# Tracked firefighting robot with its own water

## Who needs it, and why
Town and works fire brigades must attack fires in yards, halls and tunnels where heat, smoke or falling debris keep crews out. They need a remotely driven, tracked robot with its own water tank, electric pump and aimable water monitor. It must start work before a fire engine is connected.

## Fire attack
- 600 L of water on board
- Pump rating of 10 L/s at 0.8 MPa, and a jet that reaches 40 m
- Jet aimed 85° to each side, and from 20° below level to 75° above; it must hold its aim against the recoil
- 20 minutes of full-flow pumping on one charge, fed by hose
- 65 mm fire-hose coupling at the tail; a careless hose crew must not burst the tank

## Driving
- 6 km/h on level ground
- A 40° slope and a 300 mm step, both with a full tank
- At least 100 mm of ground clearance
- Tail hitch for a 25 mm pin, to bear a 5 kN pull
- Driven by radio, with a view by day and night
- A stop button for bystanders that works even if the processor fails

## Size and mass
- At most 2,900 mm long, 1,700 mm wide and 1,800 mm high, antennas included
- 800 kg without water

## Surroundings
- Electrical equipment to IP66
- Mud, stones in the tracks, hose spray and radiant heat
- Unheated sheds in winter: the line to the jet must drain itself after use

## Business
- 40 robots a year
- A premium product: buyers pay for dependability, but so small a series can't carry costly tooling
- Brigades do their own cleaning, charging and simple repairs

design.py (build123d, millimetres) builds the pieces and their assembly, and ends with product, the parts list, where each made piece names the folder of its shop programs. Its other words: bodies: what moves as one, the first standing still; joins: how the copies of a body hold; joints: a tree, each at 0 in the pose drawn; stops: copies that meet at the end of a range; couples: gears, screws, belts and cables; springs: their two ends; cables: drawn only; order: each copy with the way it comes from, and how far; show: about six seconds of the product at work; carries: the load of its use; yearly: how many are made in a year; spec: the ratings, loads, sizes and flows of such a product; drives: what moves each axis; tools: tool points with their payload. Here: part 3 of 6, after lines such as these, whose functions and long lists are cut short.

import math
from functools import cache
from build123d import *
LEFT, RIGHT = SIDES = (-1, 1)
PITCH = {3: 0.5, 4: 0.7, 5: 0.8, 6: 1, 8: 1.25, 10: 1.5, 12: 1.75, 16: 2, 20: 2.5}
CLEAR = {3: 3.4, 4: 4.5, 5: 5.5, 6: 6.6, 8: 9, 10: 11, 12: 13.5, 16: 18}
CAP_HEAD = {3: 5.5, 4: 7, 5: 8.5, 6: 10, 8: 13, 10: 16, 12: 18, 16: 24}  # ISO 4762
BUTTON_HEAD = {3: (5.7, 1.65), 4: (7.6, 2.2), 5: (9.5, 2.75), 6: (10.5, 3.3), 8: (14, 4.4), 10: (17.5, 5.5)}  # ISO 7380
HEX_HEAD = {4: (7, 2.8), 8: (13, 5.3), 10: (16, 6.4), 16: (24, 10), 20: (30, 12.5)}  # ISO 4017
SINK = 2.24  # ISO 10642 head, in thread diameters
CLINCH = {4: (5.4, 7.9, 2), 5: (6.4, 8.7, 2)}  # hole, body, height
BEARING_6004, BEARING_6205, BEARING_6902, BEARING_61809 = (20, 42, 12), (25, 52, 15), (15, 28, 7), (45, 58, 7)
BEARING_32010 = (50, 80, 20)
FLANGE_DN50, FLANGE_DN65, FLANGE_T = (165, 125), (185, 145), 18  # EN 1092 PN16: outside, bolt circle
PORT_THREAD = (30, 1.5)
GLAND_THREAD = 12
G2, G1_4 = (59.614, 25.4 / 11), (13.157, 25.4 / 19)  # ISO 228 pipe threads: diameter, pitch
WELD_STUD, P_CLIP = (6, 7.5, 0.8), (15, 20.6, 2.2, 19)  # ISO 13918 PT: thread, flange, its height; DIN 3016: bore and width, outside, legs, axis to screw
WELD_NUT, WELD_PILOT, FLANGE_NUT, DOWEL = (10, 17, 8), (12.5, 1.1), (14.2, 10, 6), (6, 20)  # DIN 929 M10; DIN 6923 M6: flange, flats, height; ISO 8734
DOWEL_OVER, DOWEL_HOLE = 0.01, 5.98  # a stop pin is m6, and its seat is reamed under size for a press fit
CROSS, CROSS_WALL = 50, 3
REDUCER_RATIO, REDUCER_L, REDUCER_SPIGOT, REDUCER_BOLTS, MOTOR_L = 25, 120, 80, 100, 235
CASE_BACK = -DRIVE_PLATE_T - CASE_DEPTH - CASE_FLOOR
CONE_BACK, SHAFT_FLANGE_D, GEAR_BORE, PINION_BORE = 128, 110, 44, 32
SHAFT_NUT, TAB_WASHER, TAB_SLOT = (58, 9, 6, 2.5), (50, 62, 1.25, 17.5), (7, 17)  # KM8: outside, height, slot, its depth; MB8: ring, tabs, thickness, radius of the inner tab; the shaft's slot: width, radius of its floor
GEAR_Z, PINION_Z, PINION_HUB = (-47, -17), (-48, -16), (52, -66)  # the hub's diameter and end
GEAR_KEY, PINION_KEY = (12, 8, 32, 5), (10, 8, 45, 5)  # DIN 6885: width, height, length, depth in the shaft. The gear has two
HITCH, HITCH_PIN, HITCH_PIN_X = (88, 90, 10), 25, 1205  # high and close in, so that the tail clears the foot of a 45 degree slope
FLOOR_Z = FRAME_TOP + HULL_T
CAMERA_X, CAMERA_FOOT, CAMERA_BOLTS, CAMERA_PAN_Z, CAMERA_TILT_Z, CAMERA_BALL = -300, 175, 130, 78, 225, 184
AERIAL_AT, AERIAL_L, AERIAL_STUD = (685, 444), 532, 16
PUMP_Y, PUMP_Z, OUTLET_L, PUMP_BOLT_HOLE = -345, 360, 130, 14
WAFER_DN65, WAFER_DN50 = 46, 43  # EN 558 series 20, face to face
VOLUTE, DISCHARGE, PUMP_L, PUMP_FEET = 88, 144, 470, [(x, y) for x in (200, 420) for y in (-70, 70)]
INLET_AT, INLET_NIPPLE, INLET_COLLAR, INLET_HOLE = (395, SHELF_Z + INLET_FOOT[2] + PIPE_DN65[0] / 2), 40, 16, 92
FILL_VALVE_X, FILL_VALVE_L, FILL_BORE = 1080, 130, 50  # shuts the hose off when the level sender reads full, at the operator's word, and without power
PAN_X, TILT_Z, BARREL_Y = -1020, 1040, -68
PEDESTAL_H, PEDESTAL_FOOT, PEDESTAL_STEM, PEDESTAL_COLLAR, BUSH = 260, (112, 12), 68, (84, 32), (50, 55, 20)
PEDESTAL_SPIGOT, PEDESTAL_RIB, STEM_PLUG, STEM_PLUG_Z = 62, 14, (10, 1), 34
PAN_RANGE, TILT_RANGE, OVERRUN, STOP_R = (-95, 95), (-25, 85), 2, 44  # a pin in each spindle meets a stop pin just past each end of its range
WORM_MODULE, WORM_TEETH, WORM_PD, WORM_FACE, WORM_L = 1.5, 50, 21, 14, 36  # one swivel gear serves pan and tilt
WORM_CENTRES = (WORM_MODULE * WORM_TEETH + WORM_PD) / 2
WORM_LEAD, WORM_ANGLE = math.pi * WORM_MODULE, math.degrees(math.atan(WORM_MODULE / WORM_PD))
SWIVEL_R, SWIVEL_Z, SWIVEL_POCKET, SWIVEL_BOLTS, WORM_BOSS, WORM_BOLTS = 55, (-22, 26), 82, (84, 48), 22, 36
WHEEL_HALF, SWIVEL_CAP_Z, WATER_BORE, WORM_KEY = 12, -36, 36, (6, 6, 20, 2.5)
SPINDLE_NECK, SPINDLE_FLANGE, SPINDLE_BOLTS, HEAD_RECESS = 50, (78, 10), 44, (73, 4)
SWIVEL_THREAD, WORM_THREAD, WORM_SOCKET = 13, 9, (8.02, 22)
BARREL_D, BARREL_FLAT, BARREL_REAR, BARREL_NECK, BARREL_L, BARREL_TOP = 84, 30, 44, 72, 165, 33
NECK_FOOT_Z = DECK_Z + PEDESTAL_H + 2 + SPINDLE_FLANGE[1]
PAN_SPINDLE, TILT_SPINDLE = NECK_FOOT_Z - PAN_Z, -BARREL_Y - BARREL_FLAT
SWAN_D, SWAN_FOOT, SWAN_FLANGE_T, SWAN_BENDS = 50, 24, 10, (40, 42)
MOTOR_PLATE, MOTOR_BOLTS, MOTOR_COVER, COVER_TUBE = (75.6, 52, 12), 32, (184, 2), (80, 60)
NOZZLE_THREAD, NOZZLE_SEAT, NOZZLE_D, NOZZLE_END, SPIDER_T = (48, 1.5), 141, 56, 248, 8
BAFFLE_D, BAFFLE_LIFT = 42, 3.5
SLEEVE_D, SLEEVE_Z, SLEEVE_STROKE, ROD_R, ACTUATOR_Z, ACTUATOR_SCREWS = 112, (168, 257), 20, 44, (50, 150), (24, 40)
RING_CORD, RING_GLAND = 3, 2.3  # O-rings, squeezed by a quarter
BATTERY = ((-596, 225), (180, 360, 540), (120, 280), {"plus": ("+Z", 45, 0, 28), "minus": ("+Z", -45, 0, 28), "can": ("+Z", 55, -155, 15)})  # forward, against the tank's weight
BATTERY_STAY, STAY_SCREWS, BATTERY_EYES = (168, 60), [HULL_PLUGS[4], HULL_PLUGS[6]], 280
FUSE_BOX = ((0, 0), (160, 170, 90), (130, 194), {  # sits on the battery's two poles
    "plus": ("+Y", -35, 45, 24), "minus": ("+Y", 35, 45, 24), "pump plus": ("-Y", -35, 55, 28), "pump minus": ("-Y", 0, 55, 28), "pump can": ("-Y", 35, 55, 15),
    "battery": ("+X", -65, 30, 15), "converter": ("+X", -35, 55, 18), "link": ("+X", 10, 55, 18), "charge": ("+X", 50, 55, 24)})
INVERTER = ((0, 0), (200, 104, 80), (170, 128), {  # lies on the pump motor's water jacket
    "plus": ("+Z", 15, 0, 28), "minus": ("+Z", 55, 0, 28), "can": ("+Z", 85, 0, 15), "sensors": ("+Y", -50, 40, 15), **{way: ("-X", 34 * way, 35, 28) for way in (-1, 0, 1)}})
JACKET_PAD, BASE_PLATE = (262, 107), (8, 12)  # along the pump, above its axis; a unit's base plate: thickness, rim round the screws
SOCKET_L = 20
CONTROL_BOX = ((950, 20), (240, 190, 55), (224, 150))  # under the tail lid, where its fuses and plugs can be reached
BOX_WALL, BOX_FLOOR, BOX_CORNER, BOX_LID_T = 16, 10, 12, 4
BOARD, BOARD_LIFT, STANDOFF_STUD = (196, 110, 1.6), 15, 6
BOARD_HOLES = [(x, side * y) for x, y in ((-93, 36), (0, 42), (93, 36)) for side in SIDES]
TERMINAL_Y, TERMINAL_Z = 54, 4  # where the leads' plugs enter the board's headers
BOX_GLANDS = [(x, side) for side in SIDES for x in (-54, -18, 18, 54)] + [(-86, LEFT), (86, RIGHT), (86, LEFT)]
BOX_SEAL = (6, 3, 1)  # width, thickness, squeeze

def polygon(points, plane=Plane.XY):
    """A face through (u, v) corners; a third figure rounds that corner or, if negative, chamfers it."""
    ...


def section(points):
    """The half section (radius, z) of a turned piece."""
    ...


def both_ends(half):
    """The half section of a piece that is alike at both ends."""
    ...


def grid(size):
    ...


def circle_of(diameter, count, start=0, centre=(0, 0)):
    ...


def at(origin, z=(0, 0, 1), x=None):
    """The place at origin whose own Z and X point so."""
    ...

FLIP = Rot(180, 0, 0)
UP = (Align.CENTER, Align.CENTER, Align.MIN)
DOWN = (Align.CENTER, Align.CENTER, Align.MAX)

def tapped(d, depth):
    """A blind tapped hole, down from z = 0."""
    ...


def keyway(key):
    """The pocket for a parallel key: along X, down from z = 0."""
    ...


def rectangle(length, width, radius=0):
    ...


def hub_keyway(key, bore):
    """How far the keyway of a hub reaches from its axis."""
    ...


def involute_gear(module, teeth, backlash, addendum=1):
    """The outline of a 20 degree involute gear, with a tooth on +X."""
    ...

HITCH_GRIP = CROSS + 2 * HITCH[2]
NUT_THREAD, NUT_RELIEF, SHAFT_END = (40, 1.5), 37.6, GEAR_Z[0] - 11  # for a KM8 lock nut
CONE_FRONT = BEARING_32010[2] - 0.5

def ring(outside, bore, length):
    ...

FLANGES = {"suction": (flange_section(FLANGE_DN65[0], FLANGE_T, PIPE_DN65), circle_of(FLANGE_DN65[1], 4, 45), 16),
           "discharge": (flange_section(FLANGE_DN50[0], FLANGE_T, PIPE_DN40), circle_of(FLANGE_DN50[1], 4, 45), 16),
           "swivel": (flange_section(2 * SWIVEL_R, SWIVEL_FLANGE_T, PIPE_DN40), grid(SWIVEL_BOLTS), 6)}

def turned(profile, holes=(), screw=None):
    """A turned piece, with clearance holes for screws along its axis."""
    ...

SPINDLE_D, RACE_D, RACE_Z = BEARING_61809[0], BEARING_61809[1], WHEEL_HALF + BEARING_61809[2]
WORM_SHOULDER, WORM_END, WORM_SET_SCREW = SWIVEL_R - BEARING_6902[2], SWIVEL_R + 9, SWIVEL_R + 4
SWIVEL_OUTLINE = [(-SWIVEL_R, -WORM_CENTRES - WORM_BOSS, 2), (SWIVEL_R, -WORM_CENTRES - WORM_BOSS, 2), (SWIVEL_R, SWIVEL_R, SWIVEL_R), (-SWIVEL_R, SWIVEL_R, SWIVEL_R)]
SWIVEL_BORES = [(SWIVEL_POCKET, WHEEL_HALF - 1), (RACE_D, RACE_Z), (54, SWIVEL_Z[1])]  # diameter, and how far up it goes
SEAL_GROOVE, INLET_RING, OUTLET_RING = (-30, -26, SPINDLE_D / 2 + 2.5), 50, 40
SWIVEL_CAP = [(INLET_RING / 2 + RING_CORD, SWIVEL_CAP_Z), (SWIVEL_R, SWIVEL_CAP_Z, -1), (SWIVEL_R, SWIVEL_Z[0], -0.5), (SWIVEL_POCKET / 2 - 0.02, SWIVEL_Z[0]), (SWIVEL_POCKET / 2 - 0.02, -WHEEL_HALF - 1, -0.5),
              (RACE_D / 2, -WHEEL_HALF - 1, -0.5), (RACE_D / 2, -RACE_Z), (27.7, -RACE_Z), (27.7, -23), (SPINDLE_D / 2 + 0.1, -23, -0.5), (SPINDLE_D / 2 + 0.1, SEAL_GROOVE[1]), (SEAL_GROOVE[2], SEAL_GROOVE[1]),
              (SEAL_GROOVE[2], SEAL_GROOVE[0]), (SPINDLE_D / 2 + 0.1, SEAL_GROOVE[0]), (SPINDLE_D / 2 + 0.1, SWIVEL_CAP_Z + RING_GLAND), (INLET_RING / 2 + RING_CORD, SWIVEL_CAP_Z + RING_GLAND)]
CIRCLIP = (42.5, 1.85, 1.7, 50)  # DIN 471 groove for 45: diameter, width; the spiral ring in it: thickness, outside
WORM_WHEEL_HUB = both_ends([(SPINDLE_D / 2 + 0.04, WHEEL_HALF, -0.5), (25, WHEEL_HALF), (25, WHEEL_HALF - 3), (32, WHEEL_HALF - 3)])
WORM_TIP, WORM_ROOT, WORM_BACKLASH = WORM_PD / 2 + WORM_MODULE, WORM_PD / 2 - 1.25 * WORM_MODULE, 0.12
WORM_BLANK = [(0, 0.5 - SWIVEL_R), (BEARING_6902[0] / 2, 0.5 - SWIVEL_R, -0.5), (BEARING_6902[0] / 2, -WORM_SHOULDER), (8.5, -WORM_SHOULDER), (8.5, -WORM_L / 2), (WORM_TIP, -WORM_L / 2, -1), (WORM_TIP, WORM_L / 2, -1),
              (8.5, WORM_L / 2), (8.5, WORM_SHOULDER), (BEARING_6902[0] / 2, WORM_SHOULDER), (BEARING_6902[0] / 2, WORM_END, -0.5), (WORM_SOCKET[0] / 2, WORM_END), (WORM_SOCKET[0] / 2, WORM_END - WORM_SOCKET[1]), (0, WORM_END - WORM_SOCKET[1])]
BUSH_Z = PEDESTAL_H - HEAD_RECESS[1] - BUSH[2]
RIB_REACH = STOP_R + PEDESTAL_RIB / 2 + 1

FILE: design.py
RIB_FOOT = PEDESTAL_H - PEDESTAL_COLLAR[1] + 22  # the ribs run out on a slope that the lathe's tool can follow
STOP_LAP, PIN_SEAT = OVERRUN + math.degrees(math.asin(DOWEL[0] / STOP_R)), DOWEL[1] / 2  # a spindle's pin points to -Y
PAN_STOPS = [circle_of(2 * STOP_R, 1, end + way * STOP_LAP - 90)[0] for way, end in zip(SIDES, PAN_RANGE)]
TILT_STOPS = [circle_of(2 * STOP_R, 1, -end - way * STOP_LAP - 90)[0] for way, end in zip(SIDES, TILT_RANGE)]
COLLAR_SCREWS, COLLAR_THREAD = [circle_of(2 * STOP_R, 1, side * 38 - 90)[0] for side in SIDES], 10
STEM_PORT = at((-PEDESTAL_STEM / 2, 0, STEM_PLUG_Z), (-1, 0, 0))  # opens the dry gap round the spindle, where seepage gathers
PEDESTAL = [(26, -5), (PEDESTAL_SPIGOT / 2, -5, -0.5), (PEDESTAL_SPIGOT / 2, 0), (PEDESTAL_FOOT[0] / 2, 0), (PEDESTAL_FOOT[0] / 2, PEDESTAL_FOOT[1], -3), (PEDESTAL_STEM / 2, PEDESTAL_FOOT[1], 4),
            (PEDESTAL_STEM / 2, PEDESTAL_H - PEDESTAL_COLLAR[1] - 18), (PEDESTAL_COLLAR[0] / 2, PEDESTAL_H - PEDESTAL_COLLAR[1]), (RIB_REACH, RIB_FOOT), (RIB_REACH, PEDESTAL_H),
            (HEAD_RECESS[0] / 2, PEDESTAL_H), (HEAD_RECESS[0] / 2, BUSH_Z + BUSH[2]), (BUSH[1] / 2, BUSH_Z + BUSH[2], -0.5), (BUSH[1] / 2, BUSH_Z), (26, BUSH_Z)]


def pin_seat():
    """The reamed hole for a stop pin, down from z = 0."""
    r, floor = DOWEL_HOLE / 2, PIN_SEAT + 1
    return Solid.revolve(section([(0, 0), (r, 0), (r, -floor), (0, -floor - r * math.tan(math.radians(20)))]), 360, Axis.Z)


def make_swivel_housing():
    with BuildPart() as housing:
        extrude(polygon(SWIVEL_OUTLINE, Plane.XY.offset(SWIVEL_Z[0])), amount=SWIVEL_Z[1] - SWIVEL_Z[0])
        for diameter, top in SWIVEL_BORES:
            with Locations((0, 0, top)):
                Cylinder(diameter / 2, top - SWIVEL_Z[0], align=DOWN, mode=Mode.SUBTRACT)
        with Locations((0, 0, SWIVEL_Z[1])):
            Hole(HEAD_RECESS[0] / 2, HEAD_RECESS[1])
        with Locations(at((0, -WORM_CENTRES, 0), (1, 0, 0))):
            Hole(BEARING_6902[1] / 2)
        for side in SIDES:
            with Locations(at((side * SWIVEL_R, -WORM_CENTRES, 0), (side, 0, 0))):
                with GridLocations(WORM_BOLTS, WORM_BOLTS, 2, 2):
                    add(tapped(4, WORM_THREAD), mode=Mode.SUBTRACT)
        with Locations(Pos(0, 0, SWIVEL_Z[1]), Pos(0, 0, SWIVEL_Z[0]) * FLIP):
            with GridLocations(*SWIVEL_BOLTS, 2, 2):
                add(tapped(6, SWIVEL_THREAD), mode=Mode.SUBTRACT)
        with Locations(*[(*p, SWIVEL_Z[1]) for p in TILT_STOPS]):
            add(pin_seat(), mode=Mode.SUBTRACT)
    return housing.part


def make_swivel_cap():
    return turned(SWIVEL_CAP, grid(SWIVEL_BOLTS), 6)


def spindle_section(top):
    end, neck = SWIVEL_CAP_Z + RING_GLAND + 0.7, SPINDLE_NECK / 2 - 0.03
    return [(WATER_BORE / 2, end), (SPINDLE_D / 2, end, -1), (SPINDLE_D / 2, -RACE_Z - CIRCLIP[1]), (CIRCLIP[0] / 2, -RACE_Z - CIRCLIP[1]), (CIRCLIP[0] / 2, -RACE_Z), (SPINDLE_D / 2, -RACE_Z),
            (SPINDLE_D / 2, RACE_Z), (neck, RACE_Z, -0.5), (neck, top - SPINDLE_FLANGE[1]), (SPINDLE_FLANGE[0] / 2, top - SPINDLE_FLANGE[1], -0.5), (SPINDLE_FLANGE[0] / 2, top, -0.5),
            (OUTLET_RING / 2 + RING_CORD, top), (OUTLET_RING / 2 + RING_CORD, top - RING_GLAND), (WATER_BORE / 2, top - RING_GLAND)]


SPINDLE_SCREWS, SPINDLE_PIN = grid((SPINDLE_BOLTS, SPINDLE_BOLTS)), at((0, -SPINDLE_FLANGE[0] / 2, -SPINDLE_FLANGE[1] / 2), (0, -1, 0))


def spindle(top):
    with BuildPart() as part:
        add(turned(spindle_section(top), SPINDLE_SCREWS, 5))
        with Locations(at((SPINDLE_D / 2, 0, 0), (1, 0, 0), (0, 0, 1))):
            add(keyway(WORM_KEY), mode=Mode.SUBTRACT)
        with Locations(Pos(0, 0, top) * SPINDLE_PIN):
            add(pin_seat(), mode=Mode.SUBTRACT)
    return part.part


def make_pan_spindle():
    return spindle(PAN_SPINDLE)


def make_tilt_spindle():
    return spindle(TILT_SPINDLE)

def make_worm_wheel():
    """As bought: hobbed with a throat that hugs the worm, so that the flanks touch along lines. The swivel is packed with gear grease."""
    # The flanks are drawn as plain helices
    twist = math.degrees(WORM_FACE * math.tan(math.radians(WORM_ANGLE)) / (WORM_MODULE * WORM_TEETH / 2))
    teeth = Pos(0, 0, -WORM_FACE / 2) * Rot(0, 0, -twist / 2) * involute_gear(WORM_MODULE, WORM_TEETH, WORM_BACKLASH, 1.5)
    with BuildPart() as wheel:
        add(Solid.extrude_linear_with_rotation(teeth, (0, 0, 0), (0, 0, WORM_FACE), twist))
        Torus(WORM_CENTRES, WORM_PD / 2 - WORM_MODULE, rotation=(0, 0, 180 / WORM_TEETH), mode=Mode.SUBTRACT)
        Hole(31)
        revolve(section(WORM_WHEEL_HUB), Axis.Z)
        Box(hub_keyway(WORM_KEY, SPINDLE_D), WORM_KEY[0], 4 * WHEEL_HALF, align=(Align.MIN, Align.CENTER, Align.CENTER), mode=Mode.SUBTRACT)
    return wheel.part


def worm_gap(r):
    """The width of the worm's groove at radius r."""
    return WORM_LEAD / 2 + WORM_BACKLASH + 2 * (r - WORM_PD / 2) * math.tan(math.radians(20))


def make_worm():
    """Single start, right hand; the motor's shaft sits in its end under a set screw."""
    groove = Solid.sweep(section(both_ends([(r, worm_gap(r) / 2) for r in (WORM_ROOT, WORM_TIP + 0.3)])), Wire([Edge.make_helix(WORM_LEAD, WORM_LEAD, WORM_PD / 2)]), is_frenet=True)
    with BuildPart() as worm:
        revolve(section(WORM_BLANK), Axis.Z)
        for turn in range(-5, 5):
            with Locations((0, 0, (turn + 0.5) * WORM_LEAD)):
                add(groove, mode=Mode.SUBTRACT)
        with Locations(at((0, 0, WORM_SET_SCREW), (-1, 0, 0))):
            Cylinder(4 / 2, WORM_TIP, align=UP, mode=Mode.SUBTRACT)
    return worm.part


WORM_CAP_OUTLINE, WORM_CAP_T, WORM_CAP_RECESS = rectangle(2 * WORM_BOSS, 2 * WORM_BOSS, 3), 5, (23, 1.5)


def make_worm_cap():
    with BuildPart() as cap:
        extrude(polygon(WORM_CAP_OUTLINE), amount=WORM_CAP_T)
        Cylinder(WORM_CAP_RECESS[0] / 2, WORM_CAP_RECESS[1], align=UP, mode=Mode.SUBTRACT)
        with GridLocations(WORM_BOLTS, WORM_BOLTS, 2, 2):
            Hole(CLEAR[4] / 2)
    return cap.part


MOTOR_SCREWS, MOTOR_SINK, MOTOR_BOSS = circle_of(MOTOR_BOLTS, 4, -90)[:3], (8, 5), 25
MOTOR_PLATE_OUTLINE, COVER_SCREW_Z = rectangle(*MOTOR_PLATE[:2], 3), WORM_SET_SCREW - SWIVEL_R


def make_motor_plate():
    """Holds the gear motor and the worm's rear bearing. One of the cover's screw holes leads on to the set screw."""
    with BuildPart() as plate:
        extrude(polygon(MOTOR_PLATE_OUTLINE), amount=MOTOR_PLATE[2])
        Hole(MOTOR_BOSS / 2 + 0.05)
        with GridLocations(WORM_BOLTS, WORM_BOLTS, 2, 2):
            Hole(CLEAR[4] / 2)
        with Locations(*MOTOR_SCREWS):
            Hole(CLEAR[4] / 2)
            Cylinder(MOTOR_SINK[0] / 2, MOTOR_SINK[1], align=UP, mode=Mode.SUBTRACT)
        with Locations(*[at((side * MOTOR_PLATE[0] / 2, 0, COVER_SCREW_Z), (side, 0, 0)) for side in SIDES]):
            add(tapped(4, WORM_THREAD), mode=Mode.SUBTRACT)
        with Locations(at((0, 0, COVER_SCREW_Z), (-1, 0, 0))):
            Cylinder((4 - PITCH[4]) / 2, MOTOR_PLATE[0] / 2, align=UP, mode=Mode.SUBTRACT)
    return plate.part


COVER_GLANDS, COVER_GAP = [(-COVER_TUBE[0] / 2, y, 171) for y in (0, -19, 19)], 0.3


def make_motor_cover():
    """Aluminium tube, which keeps the fire's heat off the tilt motor; it drains past the motor plate."""
    length, wall = MOTOR_COVER
    with BuildPart() as cover:
        extrude(polygon(rectangle(*COVER_TUBE, wall), Plane.XY.offset(COVER_GAP)), amount=length)
        extrude(polygon(rectangle(*[size - 2 * wall for size in COVER_TUBE]), Plane.XY.offset(COVER_GAP)), amount=length, mode=Mode.SUBTRACT)
        with Locations(at((0, 0, COVER_SCREW_Z), (1, 0, 0))):
            Hole(CLEAR[4] / 2)
        with Locations(*[at(p, (-1, 0, 0)) for p in COVER_GLANDS]):
            Hole(GLAND_THREAD / 2 + 0.25, 2 * wall)
    return cover.part


def make_cover_cap():
    with BuildPart() as cap:
        extrude(polygon(rectangle(*COVER_TUBE, MOTOR_COVER[1])), amount=MOTOR_COVER[1])
    return cap.part


def collar_outline():
    with BuildSketch() as collar:
        Circle(PEDESTAL_COLLAR[0] / 2)
        with Locations(*PAN_STOPS, *COLLAR_SCREWS):
            Circle(PEDESTAL_RIB / 2)
        fillet([v for v in collar.vertices() if sum(abs(Vector(v).length - PEDESTAL_COLLAR[0] / 2) < 1e-6 and abs((Vector(v) - Vector(p)).length - PEDESTAL_RIB / 2) < 1e-6 for p in PAN_STOPS + COLLAR_SCREWS)], 5.5)
    return collar.face()


def make_pedestal():
    """Two of its collar's four ribs carry the pan stops."""
    with BuildPart() as pedestal:
        add(turned(PEDESTAL, grid(SWIVEL_BOLTS), 6))
        with BuildSketch(Plane.XY.offset(PEDESTAL_H)):
            Circle(RIB_REACH + 1)
            add(collar_outline(), mode=Mode.SUBTRACT)
        extrude(amount=-PEDESTAL_COLLAR[1] - 1, mode=Mode.SUBTRACT)
        for cutter, places in ((pin_seat(), PAN_STOPS), (tapped(4, COLLAR_THREAD), COLLAR_SCREWS)):
            with Locations(*[(*p, PEDESTAL_H) for p in places]):
                add(cutter, mode=Mode.SUBTRACT)
        with Locations(STEM_PORT):
            Hole(STEM_PLUG[0] / 2, PEDESTAL_STEM / 2)
    return pedestal.part


SWAN_H, SWAN_FACE = TILT_Z - NECK_FOOT_Z, -SWIVEL_CAP_Z
SWAN_TOP = at((0, SWAN_FACE, SWAN_H), (0, 1, 0))
SWAN_SPOT = (11, SWAN_FLANGE_T)


def swan_path(beyond=0):
    """The waterway's centre line: up from the pan spindle, out to the right, and back into the tilt swivel."""
    first, second = SWAN_BENDS
    a, b = Vector(0, first, SWAN_FOOT), Vector(0, SWAN_FACE + SWAN_FLANGE_T, SWAN_H - second)
    lean = math.atan2(b.Y - a.Y, b.Z - a.Z) + math.asin((first + second) / (b - a).length)
    out = Vector(0, math.cos(lean), -math.sin(lean))
    with BuildLine() as path:
        Line((0, 0, -beyond), (0, 0, SWAN_FOOT))
        TangentArc((0, 0, SWAN_FOOT), a - out * first, tangent=(0, 0, 1))
        Line(a - out * first, b + out * second)
        TangentArc(b + out * second, (0, b.Y, SWAN_H), tangent=(0, -out.Z, out.Y))
        Line((0, b.Y, SWAN_H), (0, SWAN_FACE - beyond, SWAN_H))
    return path.wire()


def swan_rod(diameter, beyond=0):
    return Solid.sweep(Face(Wire.make_circle(diameter / 2, Plane.XY.offset(-beyond))), swan_path(beyond))


def swan_casting(stock=0):
    """Without its bore. The flange's back, and the stock on the faces, are ridged along the parting, which gives them draft."""
    foot, flange = SPINDLE_FLANGE[0] / 2, SWIVEL_R
    ridged = lambda r, rim, ridge: Solid.extrude(polygon([(0, -1.8 * stock), (r + 1, -stock), (r + 1, rim), (0, ridge), (-r - 1, rim), (-r - 1, -stock)], Plane.XZ.offset(r + 1)), (0, 2 * r + 2, 0))
    with BuildPart() as casting:
        add(swan_rod(SWAN_D))
        add(Solid.revolve(section([(0, -5), (foot, -5), (foot, SWAN_FOOT - 8, 3), (20, SWAN_FOOT + 2), (0, SWAN_FOOT + 2)]), 360, Axis.Z) & ridged(foot, SWAN_FOOT + 3, SWAN_FOOT + 4))
        add(SWAN_TOP * (Solid.make_cylinder(flange, 25, Plane.XY.offset(-5)) & ridged(flange, SWAN_FLANGE_T + 1, SWAN_FLANGE_T + 3)))
    return casting.part


def make_swan_neck():
    with BuildPart() as neck:
        add(swan_casting())
        add(swan_rod(WATER_BORE, 1), mode=Mode.SUBTRACT)
        with Locations(*[Pos(p) * FLIP for p in SPINDLE_SCREWS]):
            add(tapped(5, BARREL_THREAD), mode=Mode.SUBTRACT)
        with Locations(*[SWAN_TOP * Pos(*p, SWAN_SPOT[1]) for p in grid(SWIVEL_BOLTS)]):
            Cylinder(CLEAR[6] / 2, SWAN_SPOT[1], align=DOWN, mode=Mode.SUBTRACT)
            Cylinder(SWAN_SPOT[0] / 2, 5, align=UP, mode=Mode.SUBTRACT)
    return neck.part


# The barrel's Z is the jet, its X points up, and the tilt spindle meets its +Y side
BARREL = [(0, -BARREL_REAR), (BARREL_D / 2, -BARREL_REAR, 14), (BARREL_D / 2, 62), (BARREL_NECK / 2, 92), (BARREL_NECK / 2, BARREL_L, -1.5), (NOZZLE_THREAD[0] / 2 + RING_CORD + 0.5, BARREL_L),
          (NOZZLE_THREAD[0] / 2 + RING_CORD + 0.5, BARREL_L - RING_GLAND), (NOZZLE_THREAD[0] / 2, BARREL_L - RING_GLAND), (NOZZLE_THREAD[0] / 2, NOZZLE_SEAT + SPIDER_T + 2.5), (NOZZLE_THREAD[0] / 2 + 0.3, NOZZLE_SEAT + SPIDER_T + 2.5),
          (NOZZLE_THREAD[0] / 2 + 0.3, NOZZLE_SEAT + SPIDER_T - 1.5), (22.6, NOZZLE_SEAT + SPIDER_T - 1.5), (22.6, NOZZLE_SEAT), (WATER_BORE / 2, NOZZLE_SEAT), (WATER_BORE / 2, -WATER_BORE / 2 - 1), (0, -WATER_BORE / 2 - 1)]
NAME_FLAT, TOP_FLAT_FROM, FLAT_END, BARREL_THREAD, NOZZLE_RELIEF, BAFFLE_RELIEF = 37, 14, 100, 8, 45.8, 6.2
NOZZLE = [(WATER_BORE / 2, NOZZLE_SEAT + SPIDER_T), (22.5, NOZZLE_SEAT + SPIDER_T), (22.5, NOZZLE_SEAT + SPIDER_T + 2), (NOZZLE_THREAD[0] / 2, NOZZLE_SEAT + SPIDER_T + 3.5), (NOZZLE_THREAD[0] / 2, BARREL_L - 3.5), (NOZZLE_RELIEF / 2, BARREL_L - 3.5), (NOZZLE_RELIEF / 2, BARREL_L),
          (NOZZLE_D / 2 + 2, BARREL_L), (NOZZLE_D / 2 + 2, SLEEVE_Z[0]), (NOZZLE_D / 2 - 0.05, SLEEVE_Z[0]), (NOZZLE_D / 2 - 0.05, NOZZLE_END - 20), (NOZZLE_D / 2 - 2.5, NOZZLE_END - 20), (NOZZLE_D / 2 - 2.5, NOZZLE_END - 16),
          (NOZZLE_D / 2 - 0.05, NOZZLE_END - 16), (NOZZLE_D / 2 - 0.05, NOZZLE_END, -1), (WATER_BORE / 2, NOZZLE_END, -4)]
BAFFLE_SEAT, BAFFLE_FACE = NOZZLE_END - 4 + BAFFLE_LIFT, NOZZLE_END + 7  # the ring gap equals a bore of 18
BAFFLE = [(0, NOZZLE_SEAT - 4), (4, NOZZLE_SEAT - 4, -0.6), (4, NOZZLE_SEAT + SPIDER_T - 2), (BAFFLE_RELIEF / 2, NOZZLE_SEAT + SPIDER_T - 2), (BAFFLE_RELIEF / 2, NOZZLE_SEAT + SPIDER_T), (6, NOZZLE_SEAT + SPIDER_T), (6, BAFFLE_SEAT - WATER_BORE / 2 + 6),
          (BAFFLE_D / 2, BAFFLE_SEAT + (BAFFLE_D - WATER_BORE) / 2), (BAFFLE_D / 2, BAFFLE_FACE), (0, BAFFLE_FACE)]
BAFFLE_PINS, BAFFLE_PIN = circle_of(22, 2), (4, 4)
SLEEVE_RIBS = [SLEEVE_Z[1] - 24 - 22 * k for k in range(3)]
SLEEVE = [(NOZZLE_D / 2, SLEEVE_Z[0], -1), (SLEEVE_D / 2 - 4, SLEEVE_Z[0], -1.5),
          *[p for k, z in reversed(list(enumerate(SLEEVE_RIBS))) for p in ((SLEEVE_D / 2 - 2 - k, z - 6), (SLEEVE_D / 2 - 6, z - 6), (SLEEVE_D / 2 - 6, z), (SLEEVE_D / 2 - (k and 1 + k), z))],
          (SLEEVE_D / 2, SLEEVE_Z[1], -3), (NOZZLE_D / 2 + 9, SLEEVE_Z[1]), (NOZZLE_D / 2, SLEEVE_Z[1] - 6)]
SLEEVE_WEB, SLEEVE_SINK = 40, 9


def make_barrel():
    with BuildPart() as barrel:
        revolve(section(BARREL), Axis.Z)
        for face, start, end in ((at((0, BARREL_FLAT, 0), (0, 1, 0), (0, 0, 1)), -BARREL_REAR, FLAT_END), (at((0, -NAME_FLAT, 0), (0, -1, 0), (0, 0, 1)), -BARREL_REAR, FLAT_END), (at((BARREL_TOP, 0, 0), (1, 0, 0), (0, 0, 1)), TOP_FLAT_FROM, BARREL_L)):
            extrude(face * polygon(both_ends([(start, BARREL_D / 2), (end, BARREL_D / 2)])), amount=BARREL_D / 2, mode=Mode.SUBTRACT)
        with Locations(at((0, BARREL_FLAT, 0), (0, 1, 0))):
            Cylinder(WATER_BORE / 2 - 0.5, BARREL_FLAT, align=DOWN, mode=Mode.SUBTRACT)
            with Locations(*SPINDLE_SCREWS):
                add(tapped(5, BARREL_THREAD), mode=Mode.SUBTRACT)
        with Locations(*[at((BARREL_TOP, 0, z), (1, 0, 0)) for z in ACTUATOR_SCREWS]):
            add(tapped(4, BARREL_THREAD), mode=Mode.SUBTRACT)
    return barrel.part


def make_nozzle_tube():
    return turned(NOZZLE)


def make_spider():
    """Three vanes carry the baffle's stem and straighten the flow."""
    with BuildPart() as spider:
        with BuildSketch():
            Circle(8)
            with PolarLocations(0, 3):
                Rectangle(23, 6, align=(Align.MIN, Align.CENTER))
            Circle(22.3, mode=Mode.INTERSECT)
            Circle(8 / 2, mode=Mode.SUBTRACT)
        extrude(amount=SPIDER_T)
    return spider.part


def make_baffle():
    with BuildPart() as part:
        revolve(section(BAFFLE), Axis.Z)
        with Locations(*[(*p, BAFFLE_FACE) for p in BAFFLE_PINS]):  # for a pin spanner
            Hole(BAFFLE_PIN[0] / 2, BAFFLE_PIN[1])
    return part.part


def make_nozzle_sleeve():
    with BuildPart() as sleeve:
        add(turned(SLEEVE, [(ROD_R, 0)], 5))
        with Locations((ROD_R, 0, SLEEVE_Z[1])):
            Hole(SLEEVE_SINK / 2, SLEEVE_Z[1] - SLEEVE_Z[0] - SLEEVE_WEB)
    return sleeve.part


# ======== Control box and its board

BOX_L, BOX_W, BOX_H = CONTROL_BOX[1]
BOX_GLAND_Z, BOX_STEP, BOX_RIM = BOX_FLOOR + BOARD_LIFT + BOARD[2] + TERMINAL_Z, BOX_SEAL[1] - BOX_SEAL[2], BOX_WALL - BOX_SEAL[0]
BOX_GLAND_PLACES = [at((x, side * BOX_W / 2, BOX_GLAND_Z), (0, side, 0)) for x, side in BOX_GLANDS]
BOX_LID_SCREWS = [(u * (BOX_L - BOX_RIM) / 2, v * (BOX_W - BOX_RIM) / 2) for u in (-1, 0, 1) for v in (-1, 0, 1) if u or v]
BOX_OUTLINE, BOX_ROOM = rectangle(BOX_L, BOX_W, BOX_RIM / 2), rectangle(BOX_L - 2 * BOX_WALL, BOX_W - 2 * BOX_WALL, BOX_CORNER)
BOX_SEAL_BED = rectangle(BOX_L - 2 * BOX_RIM, BOX_W - 2 * BOX_RIM, BOX_CORNER + BOX_SEAL[0])
BOX_THREADS = {3: STANDOFF_STUD + 1, 4: 9, 5: 10}


def make_control_box():
    """Every screw hole is blind, and those of the lid lie outside the seal."""
    with BuildPart() as box:
        extrude(polygon(BOX_OUTLINE), amount=BOX_H)
        extrude(polygon(BOX_ROOM, Plane.XY.offset(BOX_FLOOR)), amount=BOX_H, mode=Mode.SUBTRACT)
        extrude(polygon(BOX_SEAL_BED, Plane.XY.offset(BOX_H)), amount=-BOX_STEP, mode=Mode.SUBTRACT)
        with Locations(*BOX_GLAND_PLACES):
            Hole(GLAND_THREAD / 2, BOX_WALL)
        for size, places in ((3, [Pos(*p, BOX_FLOOR) for p in BOARD_HOLES]), (4, [Pos(*p, BOX_H) for p in BOX_LID_SCREWS]), (5, [Pos(p) * FLIP for p in grid(CONTROL_BOX[2])])):
            with Locations(*places):
                add(tapped(size, BOX_THREADS[size]), mode=Mode.SUBTRACT)
    return box.part


def make_box_lid():
    with BuildPart() as lid:
        extrude(polygon(BOX_OUTLINE), amount=BOX_LID_T)
        with Locations(*BOX_LID_SCREWS):
            Hole(CLEAR[4] / 2)
    return lid.part


def make_box_seal():
    with BuildPart() as seal:
        extrude(polygon(BOX_SEAL_BED), amount=BOX_SEAL[1])
        extrude(polygon(BOX_ROOM), amount=BOX_SEAL[1], mode=Mode.SUBTRACT)
    return seal.part


def make_control_board():
    with BuildPart() as board:
        Box(*BOARD, align=UP)
        with Locations(*BOARD_HOLES):
            Hole(1.6)
    return board.part


# ======== Standard parts

def screw_shank(d, length):
    return [(0, -length), (d / 2, -length, -min(0.12 * d, 0.6)), (d / 2, 0)]


def headed_screw(profile, key, top):
    with BuildPart() as screw:
        revolve(section(profile), Axis.Z)
        with BuildSketch(Plane.XY.offset(top)):
            RegularPolygon(key / 2, 6, major_radius=False)
        extrude(amount=-0.55 * key, mode=Mode.SUBTRACT)
    return screw.part


@cache
def cap_screw(d, length):
    return headed_screw(screw_shank(d, length) + [(CAP_HEAD[d] / 2, 0), (CAP_HEAD[d] / 2, d, -0.08 * d), (0, d)], 0.8 * d, d)


@cache
def button_screw(d, length):
    head, height = BUTTON_HEAD[d]
    return headed_screw(screw_shank(d, length) + [(head / 2, 0), (head / 2, 0.15 * height), (0.4 * head, 0.65 * height), (0.24 * head, height), (0, height)], 0.6 * d, height)


@cache
def sunk_screw(d, length):
    return headed_screw(screw_shank(d, length)[:2] + [(d / 2, d / 2 - SINK * d / 2), (SINK * d / 2, 0), (0, 0)], 0.6 * d, 0)


@cache
def hex_nut(d, flats, height):
    with BuildPart() as nut:
        with BuildSketch():
            RegularPolygon(flats / 2, 6, major_radius=False)
            if d:
                Circle(d / 2, mode=Mode.SUBTRACT)
        extrude(amount=height)
    return nut.part


@cache
def hex_bolt(d, length):
    with BuildPart() as bolt:
        add(hex_nut(0, *HEX_HEAD[d]))
        revolve(section(screw_shank(d, length) + [(0, 0)]), Axis.Z)
    return bolt.part


def make_lock_nut():
    with BuildPart() as nut:
        add(hex_nut(10, 16, 8.4))
        add(ring(14, 10, 11.4))
    return nut.part


@cache
def clinch_nut(d):
    hole, body, height = CLINCH[d]
    return turned([(d / 2, -0.9), (hole / 2, -0.9), (hole / 2, 0), (body / 2, 0), (body / 2, height), (d / 2, height)])


def ball_row(race, width, depth):
    """The balls, drawn as a rib of the inner ring that runs in the outer ring's groove."""
    return [(race, width / 2 - depth), (race + depth, width / 2), (race, width / 2 + depth)] if depth else []


@cache
def inner_ring(sizes, share=0.32, balls=0):
    bore, outside, width = sizes
    race = (bore + share * (outside - bore)) / 2
    return turned([(bore / 2, 0, -0.5), (race, 0), *ball_row(race, width, balls), (race, width), (bore / 2, width, -0.5)])


@cache
def outer_ring(sizes, share=0.32, balls=0):
    bore, outside, width = sizes
    race = (bore + share * (outside - bore)) / 2 + 0.25
    return turned([(race, 0), (outside / 2, 0, -0.5), (outside / 2, width, -0.5), (race, width), *reversed(ball_row(race, width, balls and balls - 0.2))])


def make_bearing_cone():
    """Inner ring and rollers of a 32010, standing on its back."""
    bore, _, width = BEARING_32010
    return turned([(bore / 2, 0, -1), (32, 0), (32, 4), (37.6, 4), (33.6, width - 1), (29, width - 1), (29, CONE_FRONT), (bore / 2, CONE_FRONT)])


def make_bearing_cup():
    _, outside, width = BEARING_32010
    return turned([(37.6, 4.5), (outside / 2, 4.5), (outside / 2, width, -0.5), (33.5, width)])


@cache
def lip_seal(sizes):
    inner, outer, width = sizes[0] / 2, sizes[1] / 2, sizes[2]
    return turned([(inner, 0), (inner + 2, 0), (inner + 2, width - 3), (outer - 3, width - 3), (outer - 3, 0), (outer, 0), (outer, width, -0.8), (inner, width)])


def make_weld_nut():
    with BuildPart() as nut:
        add(hex_nut(*WELD_NUT))
        with Locations(FLIP):
            add(ring(WELD_PILOT[0] - 0.1, WELD_NUT[0], WELD_PILOT[1]))
    return nut.part


def make_flange_nut():
    flange, flats, height = FLANGE_NUT
    with BuildPart() as nut:
        add(hex_nut(6, flats, height))
        add(ring(flange, 6, 1.1))
    return nut.part


def make_dowel():
    r = (DOWEL[0] + DOWEL_OVER) / 2
    return turned([(0, 0), (r, 0, -0.6), (r, DOWEL[1], -0.6), (0, DOWEL[1])])


def make_stem_plug():
    with BuildPart() as plug:
        revolve(section([*screw_shank(STEM_PLUG[0], 8), (7, 0), (7, 3), (0, 3)]), Axis.Z)
        add(hex_nut(0, 10, 9))
    return plug.part


def flush_stud(d, length):
    return turned([(0, 0), (d / 2, 0), (d / 2, length, -0.11 * d), (0, length)])


def weld_stud(length):
    d, flange, height = WELD_STUD
    return turned([(0, 0), (flange / 2, 0), (flange / 2, height), (d / 2, height), (d / 2, length, -0.6), (0, length)])


def make_wing_nut():
    with BuildPart() as nut:
        Cone(6, 4.8, 8, align=UP)
        for side in SIDES:
            extrude(polygon([(side * u, v, r) for u, v, r in ((4, 2, 0), (16.5, 8, 4), (16.5, 16, 4), (9, 16, 3), (4, 8, 0))], Plane.XZ), amount=1.2, both=True)
        Hole(6 / 2)
    return nut.part


P_CLIP_AXIS = at((0, P_CLIP[3], P_CLIP[1] / 2), (1, 0, 0))


def make_p_clip():
    """Band and rubber lining, about the screw hole in its legs."""
    bore, outside, legs, reach = P_CLIP
    with BuildPart() as clip:
        with BuildSketch():
            with Locations((0, (reach - bore / 2) / 2)):
                RectangleRounded(bore, reach + bore / 2, 3)
            Circle(3.2, mode=Mode.SUBTRACT)
        extrude(amount=legs)
        with Locations(P_CLIP_AXIS):
            Cylinder(outside / 2 - 0.1, bore + 2.4)
            Hole(bore / 2)
    return clip.part


def make_shaft_nut():
    outside, height, slot, depth = SHAFT_NUT
    with BuildPart() as nut:
        add(ring(outside, NUT_THREAD[0], height))
        with PolarLocations(outside / 2, 4):
            Box(2 * depth, slot, height, align=UP, mode=Mode.SUBTRACT)
    return nut.part


def make_tab_washer():
    """Its inner tab lies in the shaft's slot, and one outer tab is bent into a slot of the nut once that is tight."""
    (inner, outer, thickness, tongue), tab, floor = TAB_WASHER, SHAFT_NUT[2] - 0.2, SHAFT_NUT[0] / 2 - SHAFT_NUT[3] + 0.1
    with BuildPart() as washer:
        with BuildSketch():
            Circle(inner / 2)
            with PolarLocations(0, 13):
                Rectangle(outer / 2, tab, align=(Align.MIN, Align.CENTER))
            Circle(NUT_THREAD[0] / 2 + 0.1, mode=Mode.SUBTRACT)
            with Locations((0, -tongue)):
                Rectangle(tab, inner / 2 - tongue - 1, align=(Align.CENTER, Align.MAX))
        extrude(amount=thickness)
        with Locations((floor, 0)):
            Box(outer, 2 * tab, thickness, align=(Align.MIN, Align.CENTER, Align.MIN), mode=Mode.SUBTRACT)
            Box(thickness, tab, outer / 2 - floor + thickness, align=(Align.MIN, Align.CENTER, Align.MIN))
    return washer.part


@cache
def parallel_key(key):
    """Lies in its keyway: along X, with the shaft's surface at z = 0."""
    width, height, length, depth = key
    with BuildPart() as part:
        with BuildSketch(Plane.XY.offset(-depth)):
            SlotOverall(length, width)
        extrude(amount=height)
    return part.part


def make_circlip():
    """Two turns of flat wire, wound into the groove. It has no lugs, and runs 2.7 clear of the cap."""
    groove, _, thickness, outside = CIRCLIP
    with BuildPart() as clip:
        add(ring(outside, groove, thickness))
        with Locations(Pos(0, 0, thickness / 2), Pos(0, 0, thickness / 2) * FLIP):  # where the turns end
            Box(outside, 5, thickness, align=Align.MIN, rotation=(0, 0, 8), mode=Mode.SUBTRACT)
    return clip.part


@cache
def o_ring(bore):
    with BuildPart() as part:
        Torus((bore + RING_CORD) / 2, RING_CORD / 2)
    return part.part


def make_standoff():
    with BuildPart() as standoff:
        add(hex_nut(0, 5.5, BOARD_LIFT))
        revolve(section([*screw_shank(3, STANDOFF_STUD)[:2], (1.5, -0.75), (1.2, -0.75), (1.2, 0), (0, 0)]), Axis.Z)
        with Locations((0, 0, BOARD_LIFT)):
            Hole(3 / 2, STANDOFF_STUD)
    return standoff.part


def make_gland():
    with BuildPart() as gland:
        add(hex_nut(0, 15, 3.5))
        revolve(section([(0, -8), (6, -8), (6, 5.5), (8.3, 5.5), (8.3, 17), (6, 22), (0, 22)]), Axis.Z)
        Hole(3.3)
    return gland.part


@cache
def grommet(hole, bore, sheet):
    """Its groove takes the sheet, below z = 0."""
    return turned([(bore / 2, 2), (hole / 2 + 3, 2, 1), (hole / 2 + 3, 0), (hole / 2, 0), (hole / 2, -sheet), (hole / 2 + 1.2, -sheet), (hole / 2, -sheet - 2), (bore / 2, -sheet - 2)])


def make_tube_plug():
    with BuildPart() as plug:
        extrude(polygon(rectangle(CROSS, CROSS, 2 * CROSS_WALL)), amount=5)
        extrude(polygon(rectangle(CROSS - 2 * CROSS_WALL, CROSS - 2 * CROSS_WALL, CROSS_WALL)), amount=-14)
        extrude(polygon(rectangle(CROSS - 12, CROSS - 12, 2)), amount=-14, mode=Mode.SUBTRACT)
    return plug.part


def make_hitch_pin():
    return turned([(0, -HITCH_GRIP - 30), (HITCH_PIN / 2, -HITCH_GRIP - 30, -3), (HITCH_PIN / 2, 0), (18, 0), (18, 10, 3), (0, 10)])


# ======== Units as sold

MOTOR_FACE_SCREWS = circle_of(145, 4, 45)  # 130 frame: spigot 110, four M8 on 145
REDUCER_FACE_SCREWS = circle_of(REDUCER_BOLTS, 4, 45)
PINION_SEAT = PINION_HUB[1] - CASE_BACK
REDUCER_SHAFT = PINION_Z[1] - 1 - CASE_BACK


def make_drive_motor():
    """Ribbed case, brake and encoder, behind the flange at z = 0."""
    with BuildPart() as motor:
        extrude(polygon(rectangle(130, 130, -8)), amount=-12)
        with BuildSketch(Plane.XY.offset(-12)):
            add(polygon(rectangle(130, 130, -42)))
            with PolarLocations(65, 4):
                with GridLocations(0, 12, 1, 4):
                    Rectangle(10, 5, mode=Mode.SUBTRACT)
        extrude(amount=-160)
        revolve(section([(0, -MOTOR_L), (40, -MOTOR_L, 4), (40, -212), (57, -212, 3), (57, -172), (55, -172), (55, 5), (0, 5)]), Axis.Z)
        with Locations((-78, 0, -140)):
            Box(30, 56, 56)  # terminal box
        Cylinder(11.1, 300, mode=Mode.SUBTRACT)
        with Locations(*MOTOR_FACE_SCREWS):
            Hole(CLEAR[8] / 2)
    return motor.part


def make_motor_rotor():
    return turned([(0, -149.9), (11, -149.9), (11, 55, -1), (0, 55)])


def make_reducer():
    with BuildPart() as reducer:
        revolve(section([(20.1, 5), (REDUCER_SPIGOT / 2 - 0.02, 5, -0.5), (REDUCER_SPIGOT / 2 - 0.02, 0), (57.5, 0, -1), (57.5, -85), (20.1, -85)]), Axis.Z)
        extrude(polygon(rectangle(130, 130, -8), Plane.XY.offset(-85)), amount=85 - REDUCER_L)
        Hole(18)
        Cylinder(20.1, REDUCER_L - 7.9, align=DOWN, mode=Mode.SUBTRACT)
        with Locations((0, 0, -REDUCER_L)):
            Cylinder(55.02, 6, align=UP, mode=Mode.SUBTRACT)
            with Locations(*MOTOR_FACE_SCREWS):
                Cylinder(8 / 2, 20, align=UP, mode=Mode.SUBTRACT)
        with Locations(*REDUCER_FACE_SCREWS):
            Hole(10 / 2, 20)
    return reducer.part


def make_reducer_input():
    return turned([(11, 8 - REDUCER_L), (20, 8 - REDUCER_L), (20, -50), (0, -50), (0, 57 - REDUCER_L), (11, 57 - REDUCER_L)])


def make_reducer_output():
    with BuildPart() as shaft:
        add(turned([(0, -49.5), (20, -49.5), (20, PINION_SEAT), (PINION_BORE / 2 - 0.01, PINION_SEAT), (PINION_BORE / 2 - 0.01, REDUCER_SHAFT, -1), (5, REDUCER_SHAFT), (5, REDUCER_SHAFT - 22), (0, REDUCER_SHAFT - 22)]))
        with Locations(at((PINION_BORE / 2, 0, (PINION_SEAT + REDUCER_SHAFT) / 2), (1, 0, 0), (0, 0, 1))):
            add(keyway(PINION_KEY), mode=Mode.SUBTRACT)
    return shaft.part


GEAR_MOTOR_L = 131


def make_gear_motor():
    """42 mm planetary gearbox, motor and encoder, behind the face at z = 0."""
    with BuildPart() as motor:
        revolve(section([(0, -GEAR_MOTOR_L), (18.8, -GEAR_MOTOR_L), (18.8, -117), (20.9, -117, 1.2), (20.9, -51), (20, -51), (20, -50), (21, -50), (21, 0, -0.4), (MOTOR_BOSS / 2, 0), (MOTOR_BOSS / 2, 2.5), (4.1, 2.5), (4.1, -8), (0, -8)]), Axis.Z)
        with Locations(*circle_of(MOTOR_BOLTS, 4)):
            Hole(4 / 2, 8)
        with Locations(*[(side * 8, 0, -GEAR_MOTOR_L - 2) for side in SIDES]):
            Box(5, 15, 5)  # one plug for the motor, one for the encoder
    return motor.part


def make_gear_motor_shaft():
    with BuildPart() as shaft:
        revolve(section([(0, -8), (4, -8), (4, 22, -0.4), (0, 22)]), Axis.Z)
        with Locations((7, 0, 14)):
            Box(8, 8, 16, mode=Mode.SUBTRACT)
    return shaft.part


PISTON = (ACTUATOR_Z[1] - 10 - SLEEVE_STROKE - 8, 8)


def make_sleeve_actuator():
    """About the barrel's origin; its tang is screwed to the barrel's top."""
    with BuildPart() as body:
        extrude(polygon([(u + ROD_R, v, r) for u, v, r in rectangle(2 * (ROD_R - BARREL_TOP), 26, 4)], Plane.XY.offset(ACTUATOR_Z[0])), amount=ACTUATOR_Z[1] - ACTUATOR_Z[0])
        with Locations((BARREL_TOP, 0, ACTUATOR_Z[0])):
            Box(5, 16, ACTUATOR_Z[0] - TOP_FLAT_FROM - 2, align=(Align.MIN, Align.CENTER, Align.MAX))
        with Locations(*[at((BARREL_TOP, 0, z), (1, 0, 0)) for z in ACTUATOR_SCREWS]):
            Hole(CLEAR[4] / 2)
        with Locations((ROD_R, 0, PISTON[0])):
            Cylinder(8.1, PISTON[1] + SLEEVE_STROKE, align=UP, mode=Mode.SUBTRACT)
            Cylinder(5.1, 60, align=UP, mode=Mode.SUBTRACT)
    return body.part


def make_actuator_rod():
    return turned([(0, PISTON[0]), (8, PISTON[0]), (8, sum(PISTON)), (5, sum(PISTON)), (5, SLEEVE_Z[0]), (2.5, SLEEVE_Z[0]), (2.5, SLEEVE_Z[0] - 14), (0, SLEEVE_Z[0] - 14)])


PUMP_BASE = PUMP_Z - FLOOR_Z
DISCHARGE_FACE = at((DISCHARGE, 0, VOLUTE), (1, 0, 0))
JACKET = at((0, -JACKET_PAD[1], JACKET_PAD[0]), (0, -1, 0), (0, 0, -1))
JACKET_TAPS, UNIT_THREAD = [JACKET * Pos(p) for p in grid(INVERTER[2])], 14
PUMP_SOCKETS = {"sensors": at((95 + SOCKET_L, 0, 400), (1, 0, 0)), **{way: Pos(INVERTER[3][way][1], 0, PUMP_L + SOCKET_L) for way in (-1, 0, 1)}}

def make_pump():
    """Z runs from the suction face to the motor's end, X to the discharge, Y down to the feet."""
    with BuildPart() as pump:
        revolve(section([(0, 0), (FLANGE_DN65[0] / 2, 0), (FLANGE_DN65[0] / 2, FLANGE_T), (43, FLANGE_T), (43, 55), (112, 55, 20), (112, 121, 20), (70, 121), (70, 150), (95, 150, 5), (95, 440, 10), (60, 440), (60, PUMP_L, 8), (0, PUMP_L)]), Axis.Z)
        with Locations(DISCHARGE_FACE):
            Cylinder(FLANGE_DN50[0] / 2, FLANGE_T, align=DOWN)
            Cylinder(31, 70, align=DOWN)
        for z in sorted({z for z, _ in PUMP_FEET}):
            extrude(polygon([(-90, PUMP_BASE), (90, PUMP_BASE), (90, PUMP_BASE - 25), (50, 60), (-50, 60), (-90, PUMP_BASE - 25)], Plane.XY.offset(z)), amount=16, both=True)
        with Locations(JACKET):  # a flat on the water jacket, which carries and cools the inverter
            Box(*base_size(INVERTER), 50, align=DOWN)
        for name, place in PUMP_SOCKETS.items():
            with Locations(place):
                Cylinder(INVERTER[3][name][3] / 2, SOCKET_L + 2, align=DOWN)
        with Locations(at((0, 108, VOLUTE), (0, 1, 0))):
            add(hex_nut(0, 17, 14))  # drains the casing
        revolve(section([(0, 0), (32.5, 0), (32.5, 70), (92, 70), (92, 106), (15.1, 106), (15.1, 300), (0, 300)]), Axis.Z, mode=Mode.SUBTRACT)
        with Locations(DISCHARGE_FACE):
            Cylinder(24, 70, align=DOWN, mode=Mode.SUBTRACT)
        with Locations(*FLANGES["suction"][1], *[DISCHARGE_FACE * Pos(p) for p in FLANGES["discharge"][1]]):
            Cylinder(16 / 2, 2 * FLANGE_T, mode=Mode.SUBTRACT)
        with Locations(*[at((x, PUMP_BASE, z), (0, 1, 0)) for z, x in PUMP_FEET]):
            Hole(10 / 2, 20)
        with Locations(*JACKET_TAPS):
            Hole(6 / 2, UNIT_THREAD)
    return pump.part


def make_impeller():
    with BuildPart() as impeller:
        revolve(section([(0, 84), (10, 84), (20, 100), (70, 100), (70, 105), (15, 105), (15, 299.9), (0, 299.9)]), Axis.Z)
        with Locations((0, 0, 101)):
            with PolarLocations(47, 6):
                Box(46, 4, 28, rotation=(0, 0, 40), align=DOWN)
    return impeller.part


def wafer_body(bore, outside, length):
    """The rubber-lined body of a butterfly valve, about its middle: Z is the flow, X the stem."""
    with BuildPart() as body:
        Cylinder(outside / 2, length)
        with Locations(at((0, 0, 0), (1, 0, 0))):
            Cylinder(16, 115, align=UP)
        Hole(bore / 2)
    return body.part


def make_hand_valve():
    with BuildPart() as valve:
        add(wafer_body(65, 126, WAFER_DN65))
        with Locations((115, -20, 0)):
            Box(14, 170, 24, align=(Align.MIN, Align.MIN, Align.CENTER))  # lever
        with Locations(Rot(90, 0, 0)):
            Cylinder(33, 6)  # the disc, open
        with Locations((0, 0, WAFER_DN65 / 2), (0, 0, -WAFER_DN65 / 2 - 20)):
            Box(80, 80, 20, align=UP, mode=Mode.SUBTRACT)
    return valve.part


def make_motor_valve():
    with BuildPart() as valve:
        add(wafer_body(50, 106, WAFER_DN50))
        with Locations((110, 0, 0)):
            Box(80, 120, 90, align=(Align.MIN, Align.CENTER, Align.CENTER))  # quarter-turn actuator
        with Locations(at((-35, 0, 0), (1, 0, 0))):
            Cylinder(4.1, 160, align=UP, mode=Mode.SUBTRACT)
    return valve.part


def make_valve_disc():
    with BuildPart() as disc:
        Sphere(24.9)
        Box(60, 9, 60, mode=Mode.INTERSECT)
        with Locations(at((-34.9, 0, 0), (1, 0, 0))):
            Cylinder(4, 159.8, align=UP)
    return disc.part


def port_fitting(diameter, height, bore=0):
    """Screws into a port boss."""
    with BuildPart() as fitting:
        revolve(section([(bore / 2, -16), (PORT_THREAD[0] / 2, -16, -1), (PORT_THREAD[0] / 2, 0), (diameter / 2, 0), (diameter / 2, height, -1), (bore / 2, height)]), Axis.Z)
        with Locations((0, 0, height)):
            add(hex_nut(bore, 24, 8))
    return fitting.part


INLET_TAIL, FILL_BALL_D, FILL_STEM = INLET_NIPPLE - INLET_COLLAR, 74, (14, 90)


def make_inlet_coupling():
    """65 mm fire coupling with check valve and blank cap."""
    with BuildPart() as coupling:
        revolve(section([(23, -INLET_TAIL), (G2[0] / 2, -INLET_TAIL, -1.6), (G2[0] / 2, 0), (43, 0), (43, 45), (57, 45, 3), (57, 92, 6), (0, 92), (0, 84), (31, 84), (31, 24), (23, 8)]), Axis.Z)
        with Locations((0, 0, 70)):
            with PolarLocations(60, 2):
                Box(14, 16, 30)
    return coupling.part


def make_fill_valve():
    """About the ball: Z is the flow, X the stem."""
    end, thread_end = FILL_VALVE_L / 2, FILL_VALVE_L / 2 - INLET_TAIL - 2
    with BuildPart() as valve:
        with Locations((0, 0, -end)):
            add(hex_nut(0, 70, FILL_VALVE_L))
        revolve(section(both_ends([(0, thread_end), (42, thread_end, 8)])), Axis.Z)
        with Locations(at((0, 0, 0), (1, 0, 0))):
            Cylinder(20, 60, align=UP)
        with Locations((58, 0, 0)):
            Box(105, 95, 120, align=(Align.MIN, Align.CENTER, Align.CENTER))  # quarter-turn actuator
        revolve(section(both_ends([(0, end), (G2[0] / 2, end), (G2[0] / 2, thread_end), (FILL_BORE / 2, thread_end)])), Axis.Z, mode=Mode.SUBTRACT)
        Sphere(FILL_BALL_D / 2 + 0.1, mode=Mode.SUBTRACT)
        with Locations(at((0, 0, 0), (1, 0, 0))):
            Cylinder(FILL_STEM[0] / 2 + 0.1, FILL_STEM[1] + 0.1, align=UP, mode=Mode.SUBTRACT)
    return valve.part


def make_fill_ball():
    """Shut."""
    with BuildPart() as ball:
        Sphere(FILL_BALL_D / 2)
        with Locations(at((0, 0, 0), (1, 0, 0))):
            Cylinder(FILL_STEM[0] / 2, FILL_STEM[1], align=UP)
        with Locations(Rot(90, 0, 0)):
            Hole(FILL_BORE / 2)
    return ball.part


def make_drain_valve():
    """The pump's pressure holds its ball on the seat, as drawn. When that falls a spring lifts it, and pipe, spindles, neck and barrel run dry."""
    with BuildPart() as valve:
        add(hex_nut(0, 19, 26))
        revolve(section([(0, -11), (G1_4[0] / 2, -11, -0.8), (G1_4[0] / 2, 0), (6, 0), (6, 34), (0, 34)]), Axis.Z)
        with Locations(Pos(0, 0, 34), Pos(0, 0, -11) * FLIP):
            Hole(4, 18)
    return valve.part


def socket(box, name):
    """The place of the outer face of a box's socket, with Z outward."""
    face, u, v, _ = box[3][name]
    way, axis = int(face[0] + "1"), "XYZ".index(face[1])
    point = [u, v]
    point.insert(axis, way * (box[1][axis] / (1 if axis == 2 else 2) + SOCKET_L))
    return at(point, [way * (k == axis) for k in range(3)])


def sealed_box(box, thread=0, fins=0, more_holes=()):
    """A cased unit on z = 0, with tapped holes in its base, its sockets, and cooling ribs or a lid on top."""
    _, (length, width, height), pattern, sockets = box
    with BuildPart() as unit:
        extrude(polygon(rectangle(length, width, 6)), amount=height - 10)
        with Locations((0, 0, height - 10)):
            if fins:
                with GridLocations(0, (width - 24) / (fins - 1), 1, fins):
                    Box(length - 20, 4, 10, align=UP)
            else:
                Box(length - 16, width - 16, 10, align=UP)
        for name, (*_, diameter) in sockets.items():
            with Locations(socket(box, name)):
                Cylinder(diameter / 2 - 1.5, SOCKET_L, align=DOWN)
                Cylinder(diameter / 2, SOCKET_L / 2, align=DOWN)
        if thread:
            with Locations(*grid(pattern), *more_holes):
                Hole(thread / 2, 2 * thread + 2)
    return unit.part


def base_size(box):
    return box[1][0], box[2][1] + 2 * BASE_PLATE[1]


def flanged_box(box):
    """A cased unit on a base plate, which is screwed down from above."""
    with BuildPart() as unit:
        add(sealed_box(box))
        extrude(polygon(rectangle(*base_size(box), 6)), amount=BASE_PLATE[0])
        with Locations(*grid(box[2])):
            Hole(CLEAR[6] / 2)
    return unit.part


def make_fuse_box():
    """The battery's poles plug into its underside, so that no lead is unfused. The isolator's knob is reached through the nose opening."""
    with BuildPart() as unit:
        add(flanged_box(FUSE_BOX))
        with Locations((0, 0, FUSE_BOX[1][2])):
            Cylinder(30, 8, align=UP)
            Box(14, 56, 24, align=UP)
        for pole in ("plus", "minus"):
            with Locations(BATTERY[3][pole][1:3]):
                Cylinder(BATTERY[3][pole][3] / 2 + 0.2, SOCKET_L, align=UP, mode=Mode.SUBTRACT)
    return unit.part


BATTERY_END_HOLES = [(x - BATTERY[0][0], BATTERY[1][1] / 2, z - FLOOR_Z) for x, z in STAY_SCREWS]


def make_battery():
    """With two lifting eyes, and tapped holes for the stay and the fuse box."""
    with BuildPart() as battery:
        add(sealed_box(BATTERY, 8))
        with Locations(*[at((0, side * BATTERY_EYES / 2, BATTERY[1][2] + 16), (1, 0, 0), (0, 0, 1)) for side in SIDES]):
            Torus(18, 5)
        with Locations(*[at(p, (0, 1, 0)) for p in BATTERY_END_HOLES]):
            Hole(8 / 2, 18)
        with Locations(*[(*p, BATTERY[1][2]) for p in grid(FUSE_BOX[2])]):
            Hole(6 / 2, UNIT_THREAD)
    return battery.part


def make_camera_base():
    with BuildPart() as base:
        extrude(polygon(rectangle(CAMERA_FOOT, CAMERA_FOOT, 14)), amount=10)
        loft([polygon(rectangle(size, size, radius), Plane.XY.offset(z)) for size, radius, z in ((CAMERA_FOOT - 4, 14, 10), (148, 50, CAMERA_PAN_Z - 6))])
        with Locations((0, 0, 16)):
            with GridLocations(142, 142, 2, 2):  # flutes at the corners
                Cylinder(9, CAMERA_PAN_Z, align=UP, mode=Mode.SUBTRACT)
        Cylinder(74, CAMERA_PAN_Z, align=UP)
        with Locations((0, 0, CAMERA_PAN_Z)):
            Hole(25.1, 30)
        with GridLocations(CAMERA_BOLTS, CAMERA_BOLTS, 2, 2):
            Hole(6 / 2, 14)
    return base.part


def make_camera_yoke():
    with BuildPart() as yoke:
        revolve(section([(0, CAMERA_PAN_Z - 29.9), (25, CAMERA_PAN_Z - 29.9), (25, CAMERA_PAN_Z + 0.3), (77, CAMERA_PAN_Z + 0.3), (77, 112, 8), (64, 130), (0, 130)]), Axis.Z)
        for side in SIDES:
            arm = Plane.XZ.offset(side * 66)
            extrude(polygon([(-42, 90, 8), (42, 90, 8), (42, CAMERA_TILT_Z + 42, 42), (-42, CAMERA_TILT_Z + 42, 42)], arm), amount=20, dir=(0, -side, 0))
            with Locations(at((0, -side * 86, CAMERA_TILT_Z), (0, -side, 0))):
                Cone(28, 22, 7, align=UP)
                Cylinder(13, 10, align=UP)
                Cylinder(15.1, 20, align=DOWN, mode=Mode.SUBTRACT)
            for z in (120, 146, 172):  # ribs
                extrude(polygon([(u, v + z, r) for u, v, r in rectangle(72, 14, 6)], arm), amount=26, dir=(0, -side, 0))
    return yoke.part


LENS_PLACES = [at((-106, 0, z), (-1, 0, 0)) for z in (-33, 33)]


def make_camera_head():
    with BuildPart() as head:
        Sphere(CAMERA_BALL / 2, rotation=(90, 0, 0))
        Box(CAMERA_BALL, 131, CAMERA_BALL, mode=Mode.INTERSECT)
        extrude(polygon(rectangle(76, 140, 34), Plane.YZ), amount=-108)
        extrude(polygon(rectangle(100, 124, 30), Plane.YZ), amount=-92)
        Cylinder(15, 171.8, rotation=(90, 0, 0))
        with Locations(*LENS_PLACES):
            Cylinder(26, 4, align=UP, mode=Mode.SUBTRACT)
    return head.part


def make_camera_window():
    return turned([(0, 0), (26, 0), (26, 1.5), (0, 1.5)])


def make_rod_antenna():
    return turned([(0, -16), (AERIAL_STUD / 2, -16), (AERIAL_STUD / 2, 0), (30, 0), (30, 14, 5), (10, 14), (8, 60), (6.5, AERIAL_L - 14), (9, AERIAL_L - 14), (9, AERIAL_L, 4), (0, AERIAL_L)])
